I have just been to see a builder of single-phase motor drives for pumps. They need a motor run capacitor bank: several capacitors on one mounting frame, ready wired, in series with the motor's auxiliary winding. They want 10,000 a year.

**Electrical.** 80 µF in all, within 6 %, at 440 VAC, 50 or 60 Hz, running continuously. The surface path in air from live metal to any case or frame must be at least 6 mm.

**Room.** The bank stands upright on the floor of an earthed steel enclosure, in a bay of 255 x 60 mm. Clear height is 140 mm, including any free space the bank needs above it. Mass at most 1.2 kg.

**What it meets.**
- Four M6 bolts on a 212 x 36 mm grid.
- Two M5 studs, reached by leads at least 400 mm long.
- The customer's discharge resistors and test clips push onto 6.35 x 0.8 mm quick-connect blades (UL 310). Every capacitor needs free ones at both poles, with the poles 20.62 mm apart as in EIA-456.
- Fitters are rough with these plugs: allow 220 N of push or pull and 0.34 N·m of twist on a terminal.

**Surroundings.** Air up to 60 °C inside the enclosure. The drives are shipped lying on any side, and nothing may shift. The enclosure gives touch protection, fuse, earth and discharge.

**Failure.** A capacitor that fails must disconnect itself without bursting, with 10 kA available, to UL 810.

**Service.** A fitter must be able to change the capacitors with hand tools while the frame stays bolted down.

We are a general electrical goods maker: machining, laser cutting, presses, winding, plastics and rubber moulding, painting and plating in house. Outside firms do castings, extrusions, springs and special coatings, and the usual dealers supply catalogue hardware.

# The design

## What 80 µF at 440 V asks for

The current is 2π x 60 Hz x 80 µF x 440 V = 13.3 A. I size the leads for 135 % of that, 18 A, and choose AWG12. Metallised polypropylene film loses about 0.1 % of the 5.8 kvar, so 5.8 W must leave the bank.

I take 8 µm film, which sees 55 V per µm. With 70 mm of active width, 20 µF needs 8.2 m² of film: 8.85 pF/m x 2.2 x 8.2 m² / 8 µm = 20 µF. On a 9 mm core that makes a roll 36 mm across, wrap included.

## Four cans in a row, because the bay is narrow

One 80 µF roll of the same width would be about 70 mm across, too wide for the 60 mm bay before it has a can. Two rolls of 40 µF are each about 50 mm. With the same room for can and channel as I use here, they need about 65 mm. Three would fit, but 26.7 µF is an odd rating, while a 20 µF can also sells singly. Two rows of two 20 µF cans are over 90 mm wide.

So four 20 µF cans, 44.5 mm across, stand in a row at 47.5 mm pitch. The cans are 0.5 mm aluminium. In steel of the same thickness they would add about 155 g and take the bank over 1.2 kg.

Between the cans stand 3 mm boards of glass polyester. Each seam overhangs its can by 1.1 mm, so 3 mm leaves 0.8 mm between neighbouring seams; a 2 mm board would let them collide.

## Turning a failure into an open circuit

A fuse in the lead is no answer on its own. A failing roll can give off gas while its current is still near normal. I use the gas instead.

Each can is filled with castor oil and closed by a 0.3 mm steel cover that acts as a diaphragm. Two rivets hang from the cover, and their tips are spot welded to thin copper tabs. When the cover domes, it lifts the rivets and the welds tear.

A 1.8 mm weld button tears out of a 0.25 mm tab at about π x 1.8 x 0.25 mm² x 150 MPa = 210 N. At 6 bar the gas pushes on the cover with 0.6 MPa x 1,490 mm² = 890 N, part of which the seam carries. I expect the welds to part at 5 to 7 bar and leave gaps of about 2 mm under oil, which has to be tested.

A moulded panel keeps the tabs from following. Its skirt stands under the cover's rim, so it cannot rise, and its 3.4 mm holes are narrower than the 4 mm tabs.

A stiff busbar across the tops would hold a failing cover down. The cans are therefore joined by bowed wires, so that one cover can rise alone.

## Terminals that hold against a plug

Each terminal has four blades. Two face along the row, for the soldered wires; the other two stay free for plugs.

A push passes from the rivet's 12 mm shoulder through the panel's sleeves, the top cup and the roll to the bottom cup and the can's floor. A pull is harder, as one weld alone tears at about 210 N. The cover takes part of the pull, and I estimate 130 N on the weld at 220 N.

Twist goes from the blades to four posts on a plastic bushing, and from its four keys into the cover. At 0.34 N·m each key carries about 24.4 N on 0.25 mm², or 98 MPa. The plastic breaks at about 130 MPa when cool but at much less when hot, so a hot terminal may need longer keys.

A silicone gasket under the cover seals each rivet. Its neck rises 4 mm inside the bushing and lengthens the surface path from cover to rivet: 1.0 + 0.9 + 4.0 + 0.7 = 6.6 mm.

## Holding the row without blocking the covers

A bar over the cans would block the covers, so I hold the row by its ends. Two polyester straps at 100 N each bind cans and boards into one block. Their four runs squeeze the inner cans with 400 N, which gives about 160 N of friction at a coefficient of 0.2 on two faces. Those cans weigh about 4 N together, but a 220 N pull on a terminal would draw one out. Each strap must keep at least 220 / (2 x 0.2 x 4) = 138 N after slackening in the heat, or the inner cans need a stop that leaves their covers free.

At each end a steel hook grips the outer can's seam, and an M4 screw draws it down to a support welded to the base. At 0.12 N·m the screw pulls about 0.12 / (0.2 x 0.004) = 150 N. This bends the hook's leg to 150 N x 7.4 mm / 6 mm³ = 185 MPa, about half the yield of S355. The ears stay 22.5 mm apart, so the screw remains in tension.

The channel's flanges stand 1.75 mm from the cans on each side. The supports leave 1 mm at each end for the spread in length.

## Shapes that suit 10,000 banks

Forty thousand cans a year pay for dies and moulds. Base, supports, hooks, terminals and tabs come from progressive dies. The cans are more than twice as tall as wide, so they are drawn and redrawn; the covers are formed, pierced and tinned. Rivets are cold headed. Bushings, panels and cups are injection moulded with draft, and the gaskets are compression moulded. Boards and cores are sawn from stock.

Screws, spring washers, lock nuts, ring lugs, strap seals and solder are bought. An outside firm sprays the zinc contacts on the rolls.

## Order of assembly

1. Line the cover's rim with sealant. Add gaskets, paper, rivets and bushings, then weld the terminals on while the stack is pressed.
2. Fit the panel and spot weld both tabs to the rivets.
3. Put the top cup on the roll, thread the long tab down the core, and solder both tabs to the zinc.
4. Add the bottom cup and the can, and roll the seam. Dry, fill under vacuum, and solder the fill hole.
5. Weld the supports to the base and paint this frame. Strap cans and boards together. Lower the block into the frame, hang the hooks and tighten the screws, then nip the lock nuts.
6. Solder the jumpers and leads, and measure the bank.

## Check against the brief

- **80 µF within 6 %:** met at nominal size, about 80 µF against 75.2 to 84.8 µF. Film thickness varies, so the turns must be set for each batch; every bank is measured.
- **Bay 255 x 60 mm:** met, 229 x 51 mm.
- **Height 140 mm:** met. The blades end at 112.4 mm, and I ask for 12.7 mm free above them, 125 mm in all. Whether the customer's plugs and their wires fit in the 27.6 mm above the blades has to be checked.
- **Mass 1.2 kg:** met, 1.07 kg.
- **Bolts, studs, leads:** met, with 7.2 mm holes on 212 x 36 mm, lugs with 5.3 mm holes, and leads of 470 and 535 mm.
- **Blades:** met, 6.35 x 0.8 mm, standing 8 mm clear of the bushing, on 20.62 mm centres.
- **Surface path 6 mm:** met, 6.6 mm at the shortest place.
- **220 N and 0.34 N·m:** pull missed on the inner cans, which slip at about 160 N until the straps are tighter or a stop is added. The rest is to be tested. The pull on the weld is the doubtful one, because the weld must also let go in a fault.
- **60 °C air:** to be tested. About 1.5 W from 0.014 m² should warm a can by 10 to 20 K. Continuous running at 440 V needs an endurance test at that heat.
- **Safe failure at 10 kA:** to be tested to UL 810.
- **Shipping on any side:** met for the bank's own weight; jolts on the road are to be tested. Even if friction cuts each screw's pull to 65 N, the base holds the block sideways with 0.2 x 130 N = 26 N, against a weight of 10.5 N.
- **Exchange with hand tools:** to be tested in the customer's bay. Two lugs, two lock nuts and two hook screws free the block, but the lock nuts sit only 28 mm above the floor and need a spanner from the side. The jumpers are soldered, so the four cans are changed together.

Two more weak spots remain. A usual M4 torque would bend the hooks, so the fitter needs a torque screwdriver. That stays open until the buyer accepts this tool or a stop between the ears is added. The cans are not bonded to the earthed frame, and must be treated as live until discharged. This need is missed: before release, an earth wire that can carry the fault current must bond every can and cover to the frame, and the model doesn't have it. Four things have to be worked out: the wire's thickness, from what the customer's fuse lets through; a joint on each capacitor that leaves the cover free to dome; whether the seam, with sealant in it, carries the fault current from can to cover; and a screw on the frame within the fitter's reach, since the wire must come off before the block lifts out.

design.py (build123d, millimetres) builds the pieces and their assembly, and ends with product, the parts list, where each made piece names the folder of its shop programs. Its other words: bodies: what moves as one, the first standing still; joins: how the copies of a body hold; order: each copy with the way it comes from, and how far; part_of: the larger machine; in_place: wound, tied or threaded where it sits; yearly: how many are made in a year; spec: the ratings, loads, sizes and flows of such a product; tools: tool points with their payload; harnesses: wires and cables with their ends, holds and runs, cut to length; fills: oil, gas, sand, potting or vacuum in a vessel, not drawn.

FILE: design.py
"""Motor run capacitor bank: four 20 uF, 440 VAC cans in parallel, strapped and clamped in a channel."""
from math import atan2, cos, radians, sin, tan

from build123d import *


# Can and cover; heights in a capacitor count from the can's bottom
CANS, CAN_R, CAN_H, CAN_CORNER = 4, 22.25, 98.5, 2.5
CAN_T, COVER_T = 0.5, 0.3  # the cover is the interrupter's diaphragm
BORE_R = CAN_R - CAN_T
SEAM_R, SEAM_H = CAN_R + CAN_T + 2 * COVER_T, 3.4
SEAM_LAP, SEALANT_T, SEALANT_BITE = 1.3, 0.7, 0.15
DECK_Z, COVER_BEND = CAN_H - 4, 0.75
BOSS_TOP, BOSS_FOOT, BOSS_H = 5.2, 8, 1.5
FILL_X, SOLDER_D, SOLDER_H = -13, 5, 1
FILL_D, OIL_LITRES = 1.6, 0.048

# Terminals: UL 310 quick-connect blades, 6.35 x 0.8 and 8 clear of the cup, on the centres of EIA-456
POLE_PITCH = 20.62
POLES = [(0, -POLE_PITCH / 2), (0, POLE_PITCH / 2)]
BLADE_W, BLADE_T, BLADE_BEND, BLADE_CHAMFER, BLADE_BEVEL, BLADE_HOLE, BLADE_HOLE_Z = 6.35, 0.8, 0.5, 1, 0.2, 1.7, 5
TERMINAL_W, TERMINAL_H, TERMINAL_Z = 10.8, 9.5, 101.4
BUSHING_R, BUSHING_RIM_H, BUSHING_BAND, BUSHING_WALL, BUSHING_SEAT, BUSHING_EDGE = 9.2, 1.5, 2.5, 1.6, 4.5, 0.4
BUSHING_Z = DECK_Z + BOSS_H
HUB_R, CORING_R, CORING_FLAT, CORING_DEPTH, SPIGOT_R, SPIGOT_H = 3.3, 7.2, 1.1, 2.4, 3.1, 1.3
KEY_R, KEY_W, KEY_PLAY, POST_R, POST_H = 4, 1.6, 0.1, 5.4, 1.2  # these lock the terminal against 0.34 N m

# Feed-through; the gasket's neck rises into the bushing, for 6.6 of creepage from rivet to cover
GASKET_R, GASKET_H, GASKET_BITE, GASKET_GRIP, NECK_R, NECK_H = 6, 2.2, 0.22, 0.15, 2.2, 4
PAPER_L, PAPER_W, PAPER_CORNER, PAPER_T = 38, 18, 8, 0.25
RIVET_D, RIVET_HOLE, SHOULDER_D, SHOULDER_T, SHOULDER_EDGE = 3, 3.2, 12, 1.2, 0.2
GASKET_Z = BUSHING_Z - COVER_T - GASKET_H
RIVET_Z = GASKET_Z - PAPER_T

# Interrupter; the panel's skirt stands under the cover's rim. Near 6 bar the two welds part by over 2, under the oil
PANEL_R, PANEL_T, PANEL_Z, PANEL_HOLE, PANEL_VENT, PANEL_FILLET = 21.5, 3, 85, 3.4, 4, 0.5
SKIRT_ROOT, SKIRT_LAND, SLEEVE_R, SLEEVE_BORE, TONGUE_Y, TONGUE_T = 2, 1.1, 5, 6.4, 15, 1.5
SPOT_D, TIP_L, TIP_PROUD = 1.8, 1.2, 0.2  # the weld's button tears out of the tab at about 210 N
TIP_Z = PANEL_Z - TIP_PROUD

# Element, 20 uF: two 8 um polypropylene films, 70 wide between their margins, 8.2 m2 in all, in a plain wrap
ROLL_R, ROLL_H, ROLL_Z, SPRAY_T = 18, 76, 2.7, 0.5
FILM_UM, FILM_MARGIN, FILM_OFFSET = 8, 2, 0.5
CORE_D, CORE_WALL, CORE_H = 9, 1, 80
CUP_R, CUP_H, CUP_WALL, CUP_CORNER, DRAFT = 21.5, 12, 1, 2, 1
RIBS, RIB_T, RIB_PLAY, RIB_LEAD, CRUSH_R, CRUSH_L, COLLAR_R, COLLAR_GAP = 6, 0.8, 0.25, 1, 15, 4.5, 17.5, 16
TOP_CUP_Z = ROLL_Z + ROLL_H + CUP_WALL
COLLAR_H = PANEL_Z - TOP_CUP_Z
TAB_W, TAB_T, TAB_BEND, TAB_FOOT, TAB_PAST, TAB_FOLD, RISER_Y = 4, 0.25, 0.5, 6.5, 3.5, 10, 2.3

# Bundle
BOARD_T, BOARD_W, BOARD_H = 3, 2 * CAN_R, 94.5
PITCH = 2 * CAN_R + BOARD_T
CAN_X = [(i - (CANS - 1) / 2) * PITCH for i in range(CANS)]
BOARD_X = [x + PITCH / 2 for x in CAN_X[:-1]]
STRAP_W, STRAP_T, STRAP_LAP, STRAP_Z, LAP_GAP = 9.5, 0.5, 18, (26, 71.5), 0.04
SEAL_L, SEAL_T, SEAL_WING = 11, 0.4, 4
SEAL_X, SEAL_Y = BOARD_X[0] + (STRAP_LAP - BOARD_T) / 2, CAN_R + STRAP_T + LAP_GAP / 2

# Frame
SHEET, BEND = 1.5, 0.8
BASE_L, BASE_W, BASE_END_W, BASE_CORNER = 229, 51, 50, 1.5
FLANGE_L, FLANGE_H = 197, 7
RELIEF_W, RELIEF_DEPTH = 1.5, 2.6
MOUNT_D, MOUNT_GRID = 7.2, (212, 36)  # for the host's M6 or 1/4 in bolts, whose toothed washers earth the frame
CLAMP_W, CLAMP_BEND, EAR_END, SUPPORT_H, HOOK_EAR_Z, HOOK_LEAN = 16, 1.2, 106.5, 33, 57, 1.4
HOOK_TOP, HOOK_LIP, LIP_ANGLE, HOOK_PLAY, HOOK_SLOT = 5, 2.7, 60, 0.3, 1
BUNDLE_PLAY = 1  # at each end, for cans within 0.15, boards within 0.2 and supports within 0.25
SUPPORT_X = CAN_X[-1] + CAN_R + STRAP_T + BUNDLE_PLAY
SCREW_X, SCREW_D, SCREW_L, SCREW_PITCH, SCREW_HOLE, THREAD_COLLAR_H = 102, 4, 40, 0.7, 4.5, 1.4
HEAD_D, HEAD_H, RECESS_L, RECESS_W = 8, 3.1, 4.2, 1
WASHER_D, WASHER_HOLE, WASHER_T, NUT_AF, NUT_H = 9, 4.3, 0.5, 7, 2

# Wiring
WIRE, AMPS, JUMPER_L, JUMPER_BOW = "AWG12 black 600 V", 13.3, 34.9, 1.5  # the bow lets one cover rise alone
WIRE_Z = SHEET + TERMINAL_Z + BLADE_HOLE_Z
LUG_D, LUG_HOLE, LUG_T, LUG_L, LUG_NECK = 10, 5.3, 1, 15, 4  # DIN 46234 ring lug for an M5 stud
BARREL_D, BARREL_L, BARREL_BORE, BARREL_CORNER = 5.7, 6, 3.6, 2.3
LUGS = [(112, -38, 45, 40), (161, 61, 140, 90)]  # x, y, heading of the barrel, roll about it
LEAD_L = (535, 470)
LEAD_WAYS = [
    [(92, -6, 107), (102, 12, 101), (92, 34, 90), (50, 44, 68), (-10, 52, 32), (-36, 80, 8), (0, 112, 2), (80, 100, 2), (138, 50, 2), (144, 20, 2)],
    [(88, 16, 107), (84, 32, 99), (50, 36, 80), (-10, 42, 46), (-48, 74, 14), (-20, 124, 2), (50, 126, 2), (115, 90, 6)],
]

UP = (Align.CENTER, Align.CENTER, Align.MIN)
DOWN = (Align.CENTER, Align.CENTER, Align.MAX)
SLOPE = tan(radians(DRAFT))


def bent_line(points, radius):
    with BuildLine() as line:
        FilletPolyline(*points, radius=radius)
    return line.wire()


def bent_strip(line, thickness, width, plane):
    """A strip whose middle follows the line."""
    with BuildPart() as strip:
        with BuildSketch(plane):
            trace(line, thickness)
        extrude(amount=width / 2, both=True)
    return strip.part


def drawn_shell(line, thickness):
    """A round shell whose middle follows the line."""
    with BuildPart() as shell:
        with BuildSketch(Plane.XZ):
            trace(line, thickness)
        revolve(axis=Axis.Z)
    return shell.part


def base_line():
    y = (BASE_W - SHEET) / 2
    return bent_line([(-y, FLANGE_H), (-y, SHEET / 2), (y, SHEET / 2), (y, FLANGE_H)], BEND + SHEET / 2)


def make_base():
    channel = bent_strip(base_line(), SHEET, FLANGE_L, Plane.YZ)
    with BuildPart() as base:
        with BuildSketch():
            RectangleRounded(BASE_L, BASE_END_W, BASE_CORNER)
            Rectangle(FLANGE_L, BASE_W, mode=Mode.SUBTRACT)
            with GridLocations(FLANGE_L + RELIEF_W, BASE_END_W, 2, 2):
                SlotOverall(2 * RELIEF_DEPTH, RELIEF_W, rotation=90, mode=Mode.SUBTRACT)
            with GridLocations(*MOUNT_GRID, 2, 2):
                Circle(MOUNT_D / 2, mode=Mode.SUBTRACT)
        extrude(amount=SHEET)
        add(channel)
    return base.part


def support_line():
    x, ear = SUPPORT_X + SHEET / 2, SUPPORT_H - SHEET / 2
    return bent_line([(EAR_END, 1.5 * SHEET), (x, 1.5 * SHEET), (x, ear), (EAR_END, ear)], CLAMP_BEND + SHEET / 2)


def make_support():
    strip = bent_strip(support_line(), SHEET, CLAMP_W, Plane.XZ)
    with BuildPart() as support:
        add(strip)
        with Locations((SCREW_X, 0, SUPPORT_H)):  # extruded collar, tapped M4
            Cylinder((SCREW_D + SHEET) / 2, SHEET + THREAD_COLLAR_H, align=DOWN)
            Cylinder(SCREW_D / 2, SHEET + THREAD_COLLAR_H, align=DOWN, mode=Mode.SUBTRACT)
    return support.part


def hook_line():
    """Over the seam and down; the leg leans in on the upper strap. The screw is set to 0.12 N m (150 N at most) and locked."""
    top, ear = CAN_H + 1.5 * SHEET, HOOK_EAR_Z - SHEET / 2
    x = CAN_X[-1] + SEAM_R + SHEET / 2 + HOOK_PLAY
    heel, lip = x - (top - ear) * tan(radians(HOOK_LEAN)), x - HOOK_TOP
    tip = (lip - HOOK_LIP * cos(radians(LIP_ANGLE)), top - HOOK_LIP * sin(radians(LIP_ANGLE)))
    return bent_line([(EAR_END, ear), (heel, ear), (x, top), (lip, top), tip], CLAMP_BEND + SHEET / 2)


def make_hook():
    strip = bent_strip(hook_line(), SHEET, CLAMP_W, Plane.XZ)
    with BuildPart() as hook:
        add(strip)
        with BuildSketch(Plane.XY.offset(HOOK_EAR_Z)):  # the slot lets the hook follow a long bundle
            with Locations((SCREW_X - HOOK_SLOT / 2, 0)):
                SlotCenterToCenter(HOOK_SLOT, SCREW_HOLE)
        extrude(amount=-SHEET, mode=Mode.SUBTRACT)
    return hook.part


def make_separator():
    with BuildPart() as board:
        Box(BOARD_T, BOARD_W, BOARD_H, align=UP)
    return board.part


def strap_line():
    """Taut round the end cans and along the inner cans and the boards, lapped at the back."""
    x, r = CAN_X[-1], CAN_R + STRAP_T / 2
    edge, lap = r - x, r + STRAP_T + LAP_GAP
    angle = 2 * atan2(lap, r)
    leaves = (r * cos(angle) - x, r * sin(angle))
    with BuildLine() as line:
        Line((edge, r), (x, r))
        ThreePointArc((x, r), (x + r, 0), (x, -r))
        Line((x, -r), (-x, -r))
        ThreePointArc((-x, -r), (-x - r, 0), leaves)
        FilletPolyline(leaves, (edge, lap), (edge + STRAP_LAP, lap), radius=r)
    return line.wire()


def make_strap():
    return bent_strip(strap_line(), STRAP_T, STRAP_W, Plane.XY)


def strap_seal_line():
    r, z = STRAP_T + (LAP_GAP + SEAL_T) / 2, STRAP_W / 2
    with BuildLine() as line:
        Line((-r, SEAL_WING - z), (-r, -z))
        ThreePointArc((-r, -z), (0, -z - r), (r, -z))
        Line((r, -z), (r, z))
        ThreePointArc((r, z), (0, z + r), (-r, z))
        Line((-r, z), (-r, z - SEAL_WING))
    return line.wire()


def make_strap_seal():
    """As the sealer leaves it; the serrations inside bite into both ends of the strap."""
    return bent_strip(strap_seal_line(), SEAL_T, SEAL_L, Plane.YZ)


def make_can():
    """The rim folds out and down as the body hook of the double seam."""
    r, fold = CAN_R - CAN_T / 2, (CAN_T + COVER_T) / 2
    z = CAN_H - COVER_T - SEALANT_T + SEALANT_BITE - CAN_T / 2 - fold
    with BuildLine() as wall:
        FilletPolyline((0, CAN_T / 2), (r, CAN_T / 2), (r, z), radius=CAN_CORNER - CAN_T / 2)
        ThreePointArc((r, z), (r + fold, z + fold), (r + 2 * fold, z))
        Line((r + 2 * fold, z), (r + 2 * fold, z - SEAM_LAP))
    return drawn_shell(wall.wire(), CAN_T)


def formed_cover(line):
    """The cover's shell, with bosses for the bushings."""
    deck, top = DECK_Z - COVER_T / 2, BUSHING_Z - COVER_T / 2
    shell = drawn_shell(line, COVER_T)
    boss = drawn_shell(bent_line([(0, top), (BOSS_TOP, top), (BOSS_FOOT, deck), (BOSS_FOOT + 1, deck)], 2 * COVER_BEND), COVER_T)
    with BuildPart() as cover:
        add(shell)
        with Locations(*POLES):
            Cylinder(BOSS_FOOT + 0.5, CAN_H, align=UP, mode=Mode.SUBTRACT)
            add(boss)
    return cover.part


def keyed_spigot(play=0):
    """The outline of a bushing's spigot with its four keys."""
    with BuildSketch() as spigot:
        Circle(SPIGOT_R + play)
        for turn in (0, 90):
            RectangleRounded(2 * (KEY_R + play), KEY_W + 2 * play, KEY_PLAY + play, rotation=turn)
    return spigot.sketch


def pierced(shell):
    """A keyed hole for each bushing, and the fill hole."""
    hole = keyed_spigot(KEY_PLAY)
    with BuildPart() as cover:
        add(shell)
        with BuildSketch():
            with Locations(*POLES):
                add(hole)
            with Locations((FILL_X, 0)):
                Circle(FILL_D / 2)
        extrude(amount=CAN_H, mode=Mode.SUBTRACT)
    return cover.part


def make_cover():
    """The rim wraps round the can's hook and up under it."""
    inner, outer, fold = BORE_R - COVER_T / 2, SEAM_R - COVER_T / 2, (CAN_T + COVER_T) / 2
    deck, top, z = DECK_Z - COVER_T / 2, CAN_H - COVER_T / 2, CAN_H - SEAM_H + COVER_T / 2 + fold
    with BuildLine() as wall:
        FilletPolyline((0, deck), (inner, deck), (inner, top), (outer, top), (outer, z), radius=COVER_BEND)
        ThreePointArc((outer, z), (outer - fold, z - fold), (outer - 2 * fold, z))
        Line((outer - 2 * fold, z), (outer - 2 * fold, z + SEAM_LAP))
    return pierced(formed_cover(wall.wire()))


def make_fill_seal():
    """Solder that shuts the fill hole once the can is dried and filled under vacuum."""
    with BuildPart() as solder:
        with BuildSketch(Plane.XZ):
            Ellipse(SOLDER_D / 2, SOLDER_H)
            Rectangle(SOLDER_D, SOLDER_D, align=(Align.MIN, Align.MIN), mode=Mode.INTERSECT)
        revolve(axis=Axis.Z)
        Cylinder(FILL_D / 2, COVER_T, align=DOWN)
    return solder.part


def make_seam_sealant():
    with BuildPart() as bead:
        with BuildSketch():
            Circle(SEAM_R - COVER_T)
            Circle(BORE_R, mode=Mode.SUBTRACT)
        extrude(amount=-SEALANT_T)
        fillet(bead.edges().group_by(Axis.Z)[-1], COVER_BEND - COVER_T / 2)
    return bead.part


def make_bushing():
    """A cup that lengthens the creepage path. Its spigot is keyed in the cover, and four posts stand between the blades."""
    floor = TERMINAL_Z - BUSHING_Z
    rim, root = floor + BUSHING_RIM_H, floor - CORING_DEPTH
    spigot = keyed_spigot()
    with BuildPart() as hollow:
        with BuildSketch(Plane.XZ) as section:
            Polygon((0, floor), (HUB_R, floor), (HUB_R + CORING_DEPTH * SLOPE, root), (HUB_R + CORING_FLAT, root),
                    (CORING_R, floor), (BUSHING_R - BUSHING_WALL, rim), (0, rim), align=None)
            fillet(section.vertices().group_by(Axis.Y)[0], BUSHING_EDGE)
        revolve(axis=Axis.Z)
        with BuildSketch():
            grid = BLADE_W + 2 * KEY_PLAY + BUSHING_R
            with GridLocations(grid, grid, 2, 2):
                Rectangle(BUSHING_R, BUSHING_R)
            Circle(POST_R, mode=Mode.SUBTRACT)
        extrude(amount=floor + POST_H, mode=Mode.SUBTRACT)
    with BuildPart() as bushing:
        with BuildSketch(Plane.XZ):
            Polygon((0, 0), (BUSHING_SEAT, 0), (BUSHING_R, rim - BUSHING_BAND), (BUSHING_R, floor),
                    (BUSHING_R - BUSHING_RIM_H * SLOPE, rim), (0, rim), align=None)
        revolve(axis=Axis.Z)
        fillet(bushing.edges().group_by(Axis.Z)[-1], BUSHING_EDGE)
        add(hollow.part, mode=Mode.SUBTRACT)
        extrude(spigot, amount=-SPIGOT_H)
        with Locations(Plane.XY.offset(-SPIGOT_H).reverse()):
            CounterBoreHole(RIVET_HOLE / 2, NECK_R, NECK_H)
    return bushing.part


def make_gasket():
    """At its free size: it grips the rivet, and is squeezed between shoulder and boss."""
    top, bore = GASKET_H + GASKET_BITE, RIVET_D / 2 - GASKET_GRIP
    edge = top - BOSS_H * (GASKET_R - BOSS_TOP) / (BOSS_FOOT - BOSS_TOP)
    pocket = GASKET_H + COVER_T - SPIGOT_H
    spigot = keyed_spigot()
    with BuildPart() as gasket:
        with BuildSketch(Plane.XZ):
            Polygon((0, -GASKET_BITE), (GASKET_R, -GASKET_BITE), (GASKET_R, edge), (BOSS_TOP, top), (0, top), align=None)
        revolve(axis=Axis.Z)
        with BuildSketch(Plane.XY.offset(pocket)):
            add(spigot)
        extrude(amount=SPIGOT_H, mode=Mode.SUBTRACT)
        Cylinder(NECK_R, pocket + NECK_H, align=UP)
        Hole(bore)
    return gasket.part


def rivet_profile():
    r, tip, top = RIVET_D / 2, TIP_Z - RIVET_Z, TERMINAL_Z - RIVET_Z
    return [(0, tip), (SPOT_D / 2, tip), (r, tip + TIP_L), (r, -SHOULDER_T), (SHOULDER_D / 2, -SHOULDER_T),
            (SHOULDER_D / 2, 0), (r, 0), (r, top), (0, top)]


def make_rivet():
    with BuildPart() as rivet:
        with BuildSketch(Plane.XZ) as section:
            Polygon(*rivet_profile(), align=None)
            fillet(section.vertices().group_by(Axis.X)[-1], SHOULDER_EDGE)
        revolve(axis=Axis.Z)
    return rivet.part


def terminal_line():
    x = (TERMINAL_W - BLADE_T) / 2
    return bent_line([(-x, TERMINAL_H), (-x, BLADE_T / 2), (x, BLADE_T / 2), (x, TERMINAL_H)], BLADE_BEND + BLADE_T / 2)


def make_terminal():
    strip = bent_strip(terminal_line(), BLADE_T, BLADE_W, Plane.XZ)
    floor = TERMINAL_W - 2 * (BLADE_T + BLADE_BEND)
    with BuildPart() as terminal:
        add(strip)
        chamfer(terminal.edges().filter_by(Axis.X).group_by(Axis.Z)[-1], BLADE_CHAMFER)
        chamfer(terminal.edges().filter_by(Axis.Y).group_by(Axis.Z)[-1], BLADE_BEVEL)
        with Locations(Plane.YZ * Pos(0, BLADE_HOLE_Z)):
            Cylinder(BLADE_HOLE / 2, 2 * TERMINAL_W, mode=Mode.SUBTRACT)
        add(terminal.part, rotation=(0, 0, 90))
        with BuildSketch() as pad:
            Rectangle(floor, floor)
            chamfer(pad.vertices(), (floor - BLADE_W) / 2)
        extrude(amount=BLADE_T)
    return terminal.part


def make_cover_insulator():
    with BuildPart() as paper:
        with BuildSketch():
            RectangleRounded(PAPER_W, PAPER_L, PAPER_CORNER)
        extrude(amount=PAPER_T)
        with Locations(*POLES):
            Hole(RIVET_HOLE / 2)
    return paper.part


def make_interrupter_panel():
    """The skirt holds it back as the cover domes: the rivets tear off the tabs and draw up into the sleeves.
    The sleeves also back the rivets' shoulders against a push on the terminals."""
    top = DECK_Z - COVER_T - PANEL_Z
    lip = PANEL_R - (top - PANEL_T) * SLOPE
    with BuildPart() as panel:
        with BuildSketch(Plane.XZ):
            Polygon((0, 0), (PANEL_R - PANEL_T * SLOPE, 0), (PANEL_R, PANEL_T), (lip, top), (lip - SKIRT_LAND, top),
                    (PANEL_R - SKIRT_ROOT, PANEL_T), (0, PANEL_T), align=None)
        revolve(axis=Axis.Z)
        with BuildSketch():
            with Locations(*POLES):
                Circle(SLEEVE_R)
        extrude(amount=RIVET_Z - SHOULDER_T - PANEL_Z, taper=DRAFT)
        fillet(panel.faces().filter_by(Plane.XY).sort_by(Axis.Z)[1].edges(), PANEL_FILLET)
        with Locations(*POLES):
            Cone(PANEL_HOLE / 2, SLEEVE_BORE / 2, PANEL_T, align=UP, mode=Mode.SUBTRACT)  # the rivets tilt as they rise
            with Locations((0, 0, PANEL_T)):
                Cone(SLEEVE_BORE / 2, SLEEVE_BORE / 2 + top * SLOPE, top, align=UP, mode=Mode.SUBTRACT)
        with GridLocations(abs(FILL_X), 0, 3, 1):  # for oil and gas
            Hole(PANEL_VENT / 2)
        with GridLocations(0, 2 * TONGUE_Y, 1, 2):  # tongues that key the top cup by its gaps
            Box(COLLAR_GAP - 2 * RIB_PLAY, TONGUE_T, TONGUE_T, align=DOWN)
    return panel.part


def short_tab_line():
    """Folded beside the rivet, clear of the electrode. Drawn out, it lets the header stand off while its foot is soldered."""
    low, high = ROLL_Z + ROLL_H + TAB_T / 2, TIP_Z - TAB_T / 2
    heel, middle = TAB_FOLD - TAB_FOOT, (low + high) / 2
    return bent_line([(TAB_FOLD, low), (heel, low), (heel, middle), (TAB_FOLD, middle), (TAB_FOLD, high), (-TAB_PAST, high)],
                     TAB_BEND + TAB_T / 2)


def make_short_tab():
    return bent_strip(short_tab_line(), TAB_T, TAB_W, Plane.XZ)


def long_tab_line():
    """It passes down the core straight; then its foot is bent over and soldered."""
    end, low, high = POLE_PITCH / 2 + TAB_PAST, ROLL_Z - TAB_T / 2, TIP_Z - TAB_T / 2
    return bent_line([(RISER_Y + TAB_FOOT, low), (RISER_Y, low), (RISER_Y, high), (end, high)], TAB_BEND + TAB_T / 2)


def make_long_tab():
    return bent_strip(long_tab_line(), TAB_T, TAB_W, Plane.YZ)


def make_film_roll():
    """Two metallised films, offset so that one electrode comes out at each end."""
    with BuildPart() as roll:
        Cylinder(ROLL_R, ROLL_H - 2 * SPRAY_T, align=UP)
        Hole(CORE_D / 2)
    return roll.part


def make_end_contact():
    """Zinc sprayed on an end of the roll: it joins all turns of one electrode."""
    with BuildPart() as zinc:
        Cylinder(ROLL_R, SPRAY_T, align=UP)
        Hole(CORE_D / 2)
    return zinc.part


def make_core():
    with BuildPart() as core:
        Cylinder(CORE_D / 2, CORE_H, align=UP)
        Hole(CORE_D / 2 - CORE_WALL)
    return core.part


def ribbed_cup():
    """A cup that fits the can, with ribs that centre the roll."""
    foot, seat = CUP_R - CUP_H * SLOPE, ROLL_R + RIB_PLAY
    with BuildPart() as cup:
        Cone(foot, CUP_R, CUP_H, align=UP)
        fillet(cup.edges().group_by(Axis.Z)[0], CUP_CORNER)
        offset(amount=-CUP_WALL, openings=cup.faces().sort_by(Axis.Z)[-1])
        with BuildSketch(Plane.XY.offset(CUP_WALL)):
            with PolarLocations(seat, RIBS):
                Rectangle(foot - CUP_WALL / 2 - seat, RIB_T + CUP_H * SLOPE, align=(Align.MIN, Align.CENTER))
        extrude(amount=CUP_H - 2 * CUP_WALL, taper=DRAFT / 2)
        with Locations((0, 0, CUP_H - CUP_WALL)):  # lead-in
            Cone(seat, seat + RIB_LEAD, 2 * RIB_LEAD, align=DOWN, mode=Mode.SUBTRACT)
    return cup.part


def make_bottom_cup():
    plain = ribbed_cup()
    with BuildPart() as cup:
        add(plain)
        with BuildSketch(Plane.XY.offset(CUP_WALL)):  # the roll stands on these ribs; seaming crushes them under a tall one
            with PolarLocations(CRUSH_R, RIBS):
                Rectangle(CRUSH_L, RIB_T)
        extrude(amount=ROLL_Z - CAN_T - CUP_WALL)
    return cup.part


def make_top_cup():
    """Fitted mouth down; its collar carries the panel and holds the roll down, with two gaps for the oil."""
    plain = ribbed_cup()
    hole, lean = COLLAR_R - CUP_WALL, COLLAR_H * SLOPE
    with BuildPart() as cup:
        add(plain)
        Hole(hole)
        with BuildSketch(Plane.XZ):
            Polygon((hole, 0), (hole + lean, -COLLAR_H), (COLLAR_R - lean, -COLLAR_H), (COLLAR_R, 0), align=None)
        revolve(axis=Axis.Z)
        with BuildSketch(Plane.XZ):
            Trapezoid(COLLAR_GAP, COLLAR_H, 90 - 3 * DRAFT, align=(Align.CENTER, Align.MAX))
        extrude(amount=CUP_R, both=True, mode=Mode.SUBTRACT)
    return cup.part


def make_screw():
    with BuildPart() as screw:  # ISO 7045 M4
        Cylinder(HEAD_D / 2, HEAD_H, align=UP)
        fillet(screw.edges().group_by(Axis.Z)[-1], HEAD_H / 2)
        Cylinder(SCREW_D / 2, SCREW_L, align=DOWN)
        chamfer(screw.edges().group_by(Axis.Z)[0], SCREW_PITCH / 2)
        with BuildSketch(Plane.XY.offset(HEAD_H)):
            Rectangle(RECESS_L, RECESS_W)
            Rectangle(RECESS_W, RECESS_L)
        extrude(amount=-HEAD_H / 2, mode=Mode.SUBTRACT)
    return screw.part


def make_spring_washer():
    with BuildPart() as washer:  # DIN 137 M4
        Cylinder(WASHER_D / 2, WASHER_T, align=UP)
        Hole(WASHER_HOLE / 2)
    return washer.part


def make_lock_nut():
    with BuildPart() as nut:  # ISO 4035 M4, nipped against the support's collar with an open spanner
        with BuildSketch():
            RegularPolygon(NUT_AF / 2, 6, major_radius=False, rotation=30)
            Circle(SCREW_D / 2, mode=Mode.SUBTRACT)
        extrude(amount=NUT_H)
    return nut.part


def make_ring_lug():
    with BuildPart() as lug:
        with BuildSketch():
            Circle(LUG_D / 2)
            Rectangle(LUG_L - BARREL_L + LUG_T, LUG_NECK, align=(Align.MIN, Align.CENTER))
            Circle(LUG_HOLE / 2, mode=Mode.SUBTRACT)
        extrude(amount=LUG_T)
        with BuildSketch(Plane.YZ.offset(LUG_L)):
            with Locations((0, BARREL_D / 2)):
                RectangleRounded(BARREL_D, BARREL_D, BARREL_CORNER)
                Circle(BARREL_BORE / 2, mode=Mode.SUBTRACT)
        extrude(amount=-BARREL_L)
    return lug.part


def lug_place(pole):
    x, y, heading, roll = LUGS[pole]
    return Pos(x, y, LUG_D / 2 * sin(radians(roll))) * Rot(0, 0, heading) * Rot(roll, 0, 0)


def in_cans(part, z=0):
    return [Pos(x, 0, SHEET + z) * part for x in CAN_X]


def at_poles(part, z):
    return [Pos(x, y, SHEET + z) * part for x in CAN_X for _, y in POLES]


def at_ends(part, x=0, z=0):
    return [Rot(0, 0, turn) * Pos(x, 0, z) * part for turn in (180, 0)]


if __name__ == "__main__":
    separator, strap, strap_seal = make_separator(), make_strap(), make_strap_seal()
    end_contact, lug = make_end_contact(), make_ring_lug()
    assembly = Compound(children=[
        Location() * make_base(),  # Base-1
        *at_ends(make_support()),  # Support
        *at_ends(make_hook()),  # Hook
        *at_ends(make_spring_washer(), SCREW_X, HOOK_EAR_Z),  # Spring washer
        *at_ends(make_screw(), SCREW_X, HOOK_EAR_Z + WASHER_T),  # Screw
        *at_ends(make_lock_nut(), SCREW_X, SUPPORT_H - SHEET - THREAD_COLLAR_H - NUT_H),  # Lock nut
        *[Pos(x, 0, SHEET) * separator for x in BOARD_X],  # Separator
        *[Pos(0, 0, z) * strap for z in STRAP_Z],  # Strap
        *[Pos(SEAL_X, SEAL_Y, z) * strap_seal for z in STRAP_Z],  # Strap seal
        *in_cans(make_can()),  # Can
        *in_cans(make_cover()),  # Cover
        *in_cans(make_seam_sealant(), CAN_H - COVER_T),  # Seam sealant
        *in_cans(Pos(FILL_X, 0) * make_fill_seal(), DECK_Z),  # Fill seal
        *at_poles(make_terminal(), TERMINAL_Z),  # Terminal
        *at_poles(make_bushing(), BUSHING_Z),  # Bushing
        *at_poles(make_gasket(), GASKET_Z),  # Gasket
        *at_poles(make_rivet(), RIVET_Z),  # Rivet
        *in_cans(make_cover_insulator(), RIVET_Z),  # Cover insulator
        *in_cans(make_interrupter_panel(), PANEL_Z),  # Interrupter panel
        *in_cans(Pos(POLES[0]) * make_short_tab()),  # Short tab
        *in_cans(make_long_tab()),  # Long tab
        *in_cans(make_film_roll(), ROLL_Z + SPRAY_T),  # Film roll
        *in_cans(end_contact, ROLL_Z + ROLL_H - SPRAY_T),  # End contact
        *in_cans(end_contact, ROLL_Z),  # End contact
        *in_cans(make_core(), ROLL_Z),  # Core
        *in_cans(make_bottom_cup(), CAN_T),  # Bottom cup
        *in_cans(Rot(180, 0, 0) * make_top_cup(), TOP_CUP_Z),  # Top cup
        *[lug_place(pole) * lug for pole in (0, 1)],  # Ring lug
    ])

ABOVE, BELOW = [0, 0, 1], [0, 0, -1]
NUMBERS = range(1, CANS + 1)


def pair(name, n):
    """The front and rear copy on capacitor n."""
    return [f"{name}-{2 * n - 1}", f"{name}-{2 * n}"]


def end_contacts(n):
    """The upper and lower one in capacitor n."""
    return [f"End contact-{n}", f"End contact-{n + CANS}"]


def put(copies, way, travel):
    return {"put": copies, "from": way, "travel": travel}


def capacitor_joins(n):
    tabs = [f"Short tab-{n}", f"Long tab-{n}"]
    return [
        [f"Cover-{n}", f"Can-{n}", "crimp"],  # double seam
        [f"Fill seal-{n}", f"Cover-{n}", "solder"],
        [f"Seam sealant-{n}", f"Cover-{n}", "glue"],  # a lining that is flowed in and cured
        [f"Film roll-{n}", f"Core-{n}", "linked"],  # wound on it
        *[[a, b, "weld"] for a, b in zip(pair("Terminal", n), pair("Rivet", n))],  # resistance weld, with the stack pressed
        *[[a, b, "weld"] for a, b in zip(tabs, pair("Rivet", n))],  # resistance spot, made on the open header
        *[[a, b, "solder"] for a, b in zip(tabs, end_contacts(n))],
        *[[zinc, f"Film roll-{n}", "glue"] for zinc in end_contacts(n)],
    ]


def capacitor_steps(n):
    header = [
        {"put": [f"Cover-{n}"]},
        {"put": [f"Seam sealant-{n}"], "in_place": "poured"},
        put(pair("Gasket", n), BELOW, 10),
        put([f"Cover insulator-{n}"], BELOW, 10),
        put(pair("Rivet", n), BELOW, 20),
        put(pair("Bushing", n), ABOVE, 15),
        put(pair("Terminal", n), ABOVE, 15),
        put([f"Interrupter panel-{n}"], BELOW, 15),
        put([f"Short tab-{n}", f"Long tab-{n}"], BELOW, 10),
    ]
    return [{"group": f"header {n}", "steps": header}, {"group": f"capacitor {n}", "steps": [
        {"put": [f"Core-{n}"]},
        {"put": [f"Film roll-{n}"], "in_place": "wound"},
        *[put([zinc], way, 10) for zinc, way in zip(end_contacts(n), (ABOVE, BELOW))],  # sprayed on in place
        put([f"Top cup-{n}"], ABOVE, 25),
        put([f"@header {n}"], ABOVE, 100),
        put([f"Bottom cup-{n}"], BELOW, 20),
        put([f"Can-{n}"], BELOW, 110),  # seamed dry, then dried and filled under vacuum
        put([f"Fill seal-{n}"], ABOVE, 20),
    ]}]


def blade(n, pole, side):
    """The soldered joint on the left (-1) or right (1) blade of a terminal."""
    # The bared strands are wrapped round the blade before they are soldered
    return {"on": pair("Terminal", n)[pole], "by": "solder",
            "at": [CAN_X[n - 1] + side * TERMINAL_W / 2, POLES[pole][1], WIRE_Z], "out": [side, 0, 0]}


def jumper(n, pole):
    return {"name": f"Jumper {'AB'[pole]}{n}", "ends": {"a": blade(n, pole, 1), "b": blade(n + 1, pole, -1)},
            "runs": [["a", JUMPER_L, [BOARD_X[n - 1], POLES[pole][1], WIRE_Z + JUMPER_BOW], "b"]],
            "wires": [["AB"[pole], "a.1", "b.1", WIRE, round(AMPS * n / CANS, 1)]]}


def lead(pole):
    mouth = Plane(lug_place(pole) * Pos(LUG_L, 0, BARREL_D / 2))
    # The barrel is crimped on the strands and then soldered
    barrel = {"on": f"Ring lug-{pole + 1}", "by": "solder", "at": list(mouth.origin), "out": list(mouth.x_dir)}
    return {"name": f"Lead {'AB'[pole]}", "ends": {"a": blade(CANS, pole, 1), "b": barrel},
            "runs": [["a", LEAD_L[pole], *LEAD_WAYS[pole], "b"]], "wires": [["AB"[pole], "a.1", "b.1", WIRE, AMPS]]}


def made(folder, material, finish, **more):
    return {"folder": folder, "material": material, "finish": finish, **more}


product = {
    "name": "Motor run capacitor bank, 4 x 20 uF, 440 VAC",
    "yearly": 10000,
    "pieces": {
        "Base": made("base", "steel DC01", "black paint"),
        "Support": made("support", "structural steel S355", "black paint", threads=[
            {"male": False, "d": SCREW_D, "pitch": SCREW_PITCH, "from": [SCREW_X, 0, SUPPORT_H],
             "to": [SCREW_X, 0, SUPPORT_H - SHEET - THREAD_COLLAR_H]}]),
        "Hook": made("hook", "structural steel S355", "black paint"),
        "Separator": made("separator", "GPO-3 laminate", "#d8b4a4 plastic"),
        "Strap": made("strap", "PET", "#e2dfca plastic", flexible=True),
        "Can": made("can", "aluminium 3003-H14", "aluminium", set=True),
        "Cover": made("cover", "steel DC01", "tin", set=True),
        "Seam sealant": made("seam_sealant", "silicone", "grey rubber"),  # rubber seam compound
        "Terminal": made("terminal", "steel DC01", "tin"),
        "Bushing": made("bushing", "PBT-GF30 V0", "black plastic"),
        "Gasket": made("gasket", "silicone", "red rubber"),
        "Rivet": made("rivet", "cold-heading steel C10C", "tin"),
        "Cover insulator": made("cover_insulator", "kraft paper", "kraft paper"),
        "Interrupter panel": made("interrupter_panel", "PBT-GF30 V0", "black plastic"),
        "Short tab": made("short_tab", "copper ETP", "tin"),
        "Long tab": made("long_tab", "copper ETP", "tin", set=True),
        "Film roll": made("film_roll", "insulation winding", "#b8bcc2 plastic"),  # metallised polypropylene film
        "Core": made("core", "PP", "white plastic"),
        "Bottom cup": made("bottom_cup", "PP", "#e0483c plastic"),
        "Top cup": made("top_cup", "PP", "#e0483c plastic"),
        "End contact": {"bought": "zinc arc spray, 0.5 thick", "material": "zinc", "finish": "zinc", "grams": 3},
        "Fill seal": {"bought": "solder preform Sn99Cu1, 0.1 g", "material": "tin", "finish": "tin", "grams": 0.1},
        "Strap seal": {"bought": "serrated strapping seal for 9.5 PET", "material": "steel", "finish": "zinc steel", "grams": 0.9},
        "Screw": {"bought": f"ISO7045 M{SCREW_D}x{SCREW_L}"},
        "Spring washer": {"bought": f"DIN137 M{SCREW_D}"},
        "Lock nut": {"bought": f"ISO4035 M{SCREW_D}", "finish": "blackened steel"},
        "Ring lug": {"bought": "ring lug DIN 46234 5-6", "material": "copper", "finish": "tin", "grams": 1.3},
    },
    "bodies": {"frame": ["Base-1"]},
    "joins": [
        *[[support, "Base-1", "weld"] for support in pair("Support", 1)],  # two projection welds, in a jig, between flat electrodes
        *[[seal, strap, "crimp"] for seal, strap in zip(pair("Strap seal", 1), pair("Strap", 1))],
        # Each strap is wound round the row, stretched to 100 N and sealed; it pinches the inner cans between the boards
        *[[strap, f"Can-{n}", "tie"] for strap in pair("Strap", 1) for n in NUMBERS],
        *[[strap, f"Separator-{n}", "tie"] for strap in pair("Strap", 1) for n in NUMBERS[:-1]],
        *[join for n in NUMBERS for join in capacitor_joins(n)],
    ],
    "order": [
        *[step for n in NUMBERS for step in capacitor_steps(n)],
        {"group": "bundle", "steps": [
            {"put": ["@capacitor 1"]},
            *[put([copy], [1, 0, 0], 20) for n in NUMBERS[:-1] for copy in (f"Separator-{n}", f"@capacitor {n + 1}")],
            {"put": pair("Strap", 1), "in_place": "wound"},
            put(pair("Strap seal", 1), [0, 1, 0], 15),
        ]},
        {"put": ["Base-1"]},
        put(pair("Support", 1), ABOVE, 15),
        put(["@bundle"], ABOVE, 40),
        *[{"put": [hook], "path": [[0, 0, HOOK_LIP], [side * 20, 0, 0]]} for hook, side in zip(pair("Hook", 1), (-1, 1))],
        *[put([washer], [side, 0, 1], 25) for washer, side in zip(pair("Spring washer", 1), (-1, 1))],
        put(pair("Screw", 1), ABOVE, 100),
        *[{"put": [nut], "path": [[0, 0, -15], [side * 20, 0, 0]]} for nut, side in zip(pair("Lock nut", 1), (-1, 1))],
        put(pair("Ring lug", 1), ABOVE, 10),
    ],
    "harnesses": [*[jumper(n, pole) for pole in (0, 1) for n in NUMBERS[:-1]], lead(0), lead(1)],
    "fills": [{"in": f"Can-{n}", "of": "castor oil", "litres": OIL_LITRES} for n in NUMBERS],  # 5 over the welds, with 10% of room to swell
    # Open gear: the host bolts it down, and gives guard, fuse, earth and the path that discharges it
    "part_of": "earthed enclosure of a single-phase motor drive",
    "spec": {
        "volts": 440, "amps": AMPS, "hz": 60, "ka": 10, "watts_lost": 5.8, "cooling": "AN", "ip": 0, "grams": 1070,
        "mates": [["Ring lug-1", "lug M5"], ["Ring lug-2", "lug M5"], ["Base-1", f"holes {MOUNT_GRID[0]}"]],
        "loads": [{"on": "Terminal-1", "newtons": 220, "way": way} for way in (BELOW, ABOVE)],
        "swap": {"pull": ABOVE, "grip": "Can-1", "release": "two hook screws and their lock nuts",
                 "live": False, "tools": True},  # the strapped bundle lifts out whole
    },
}
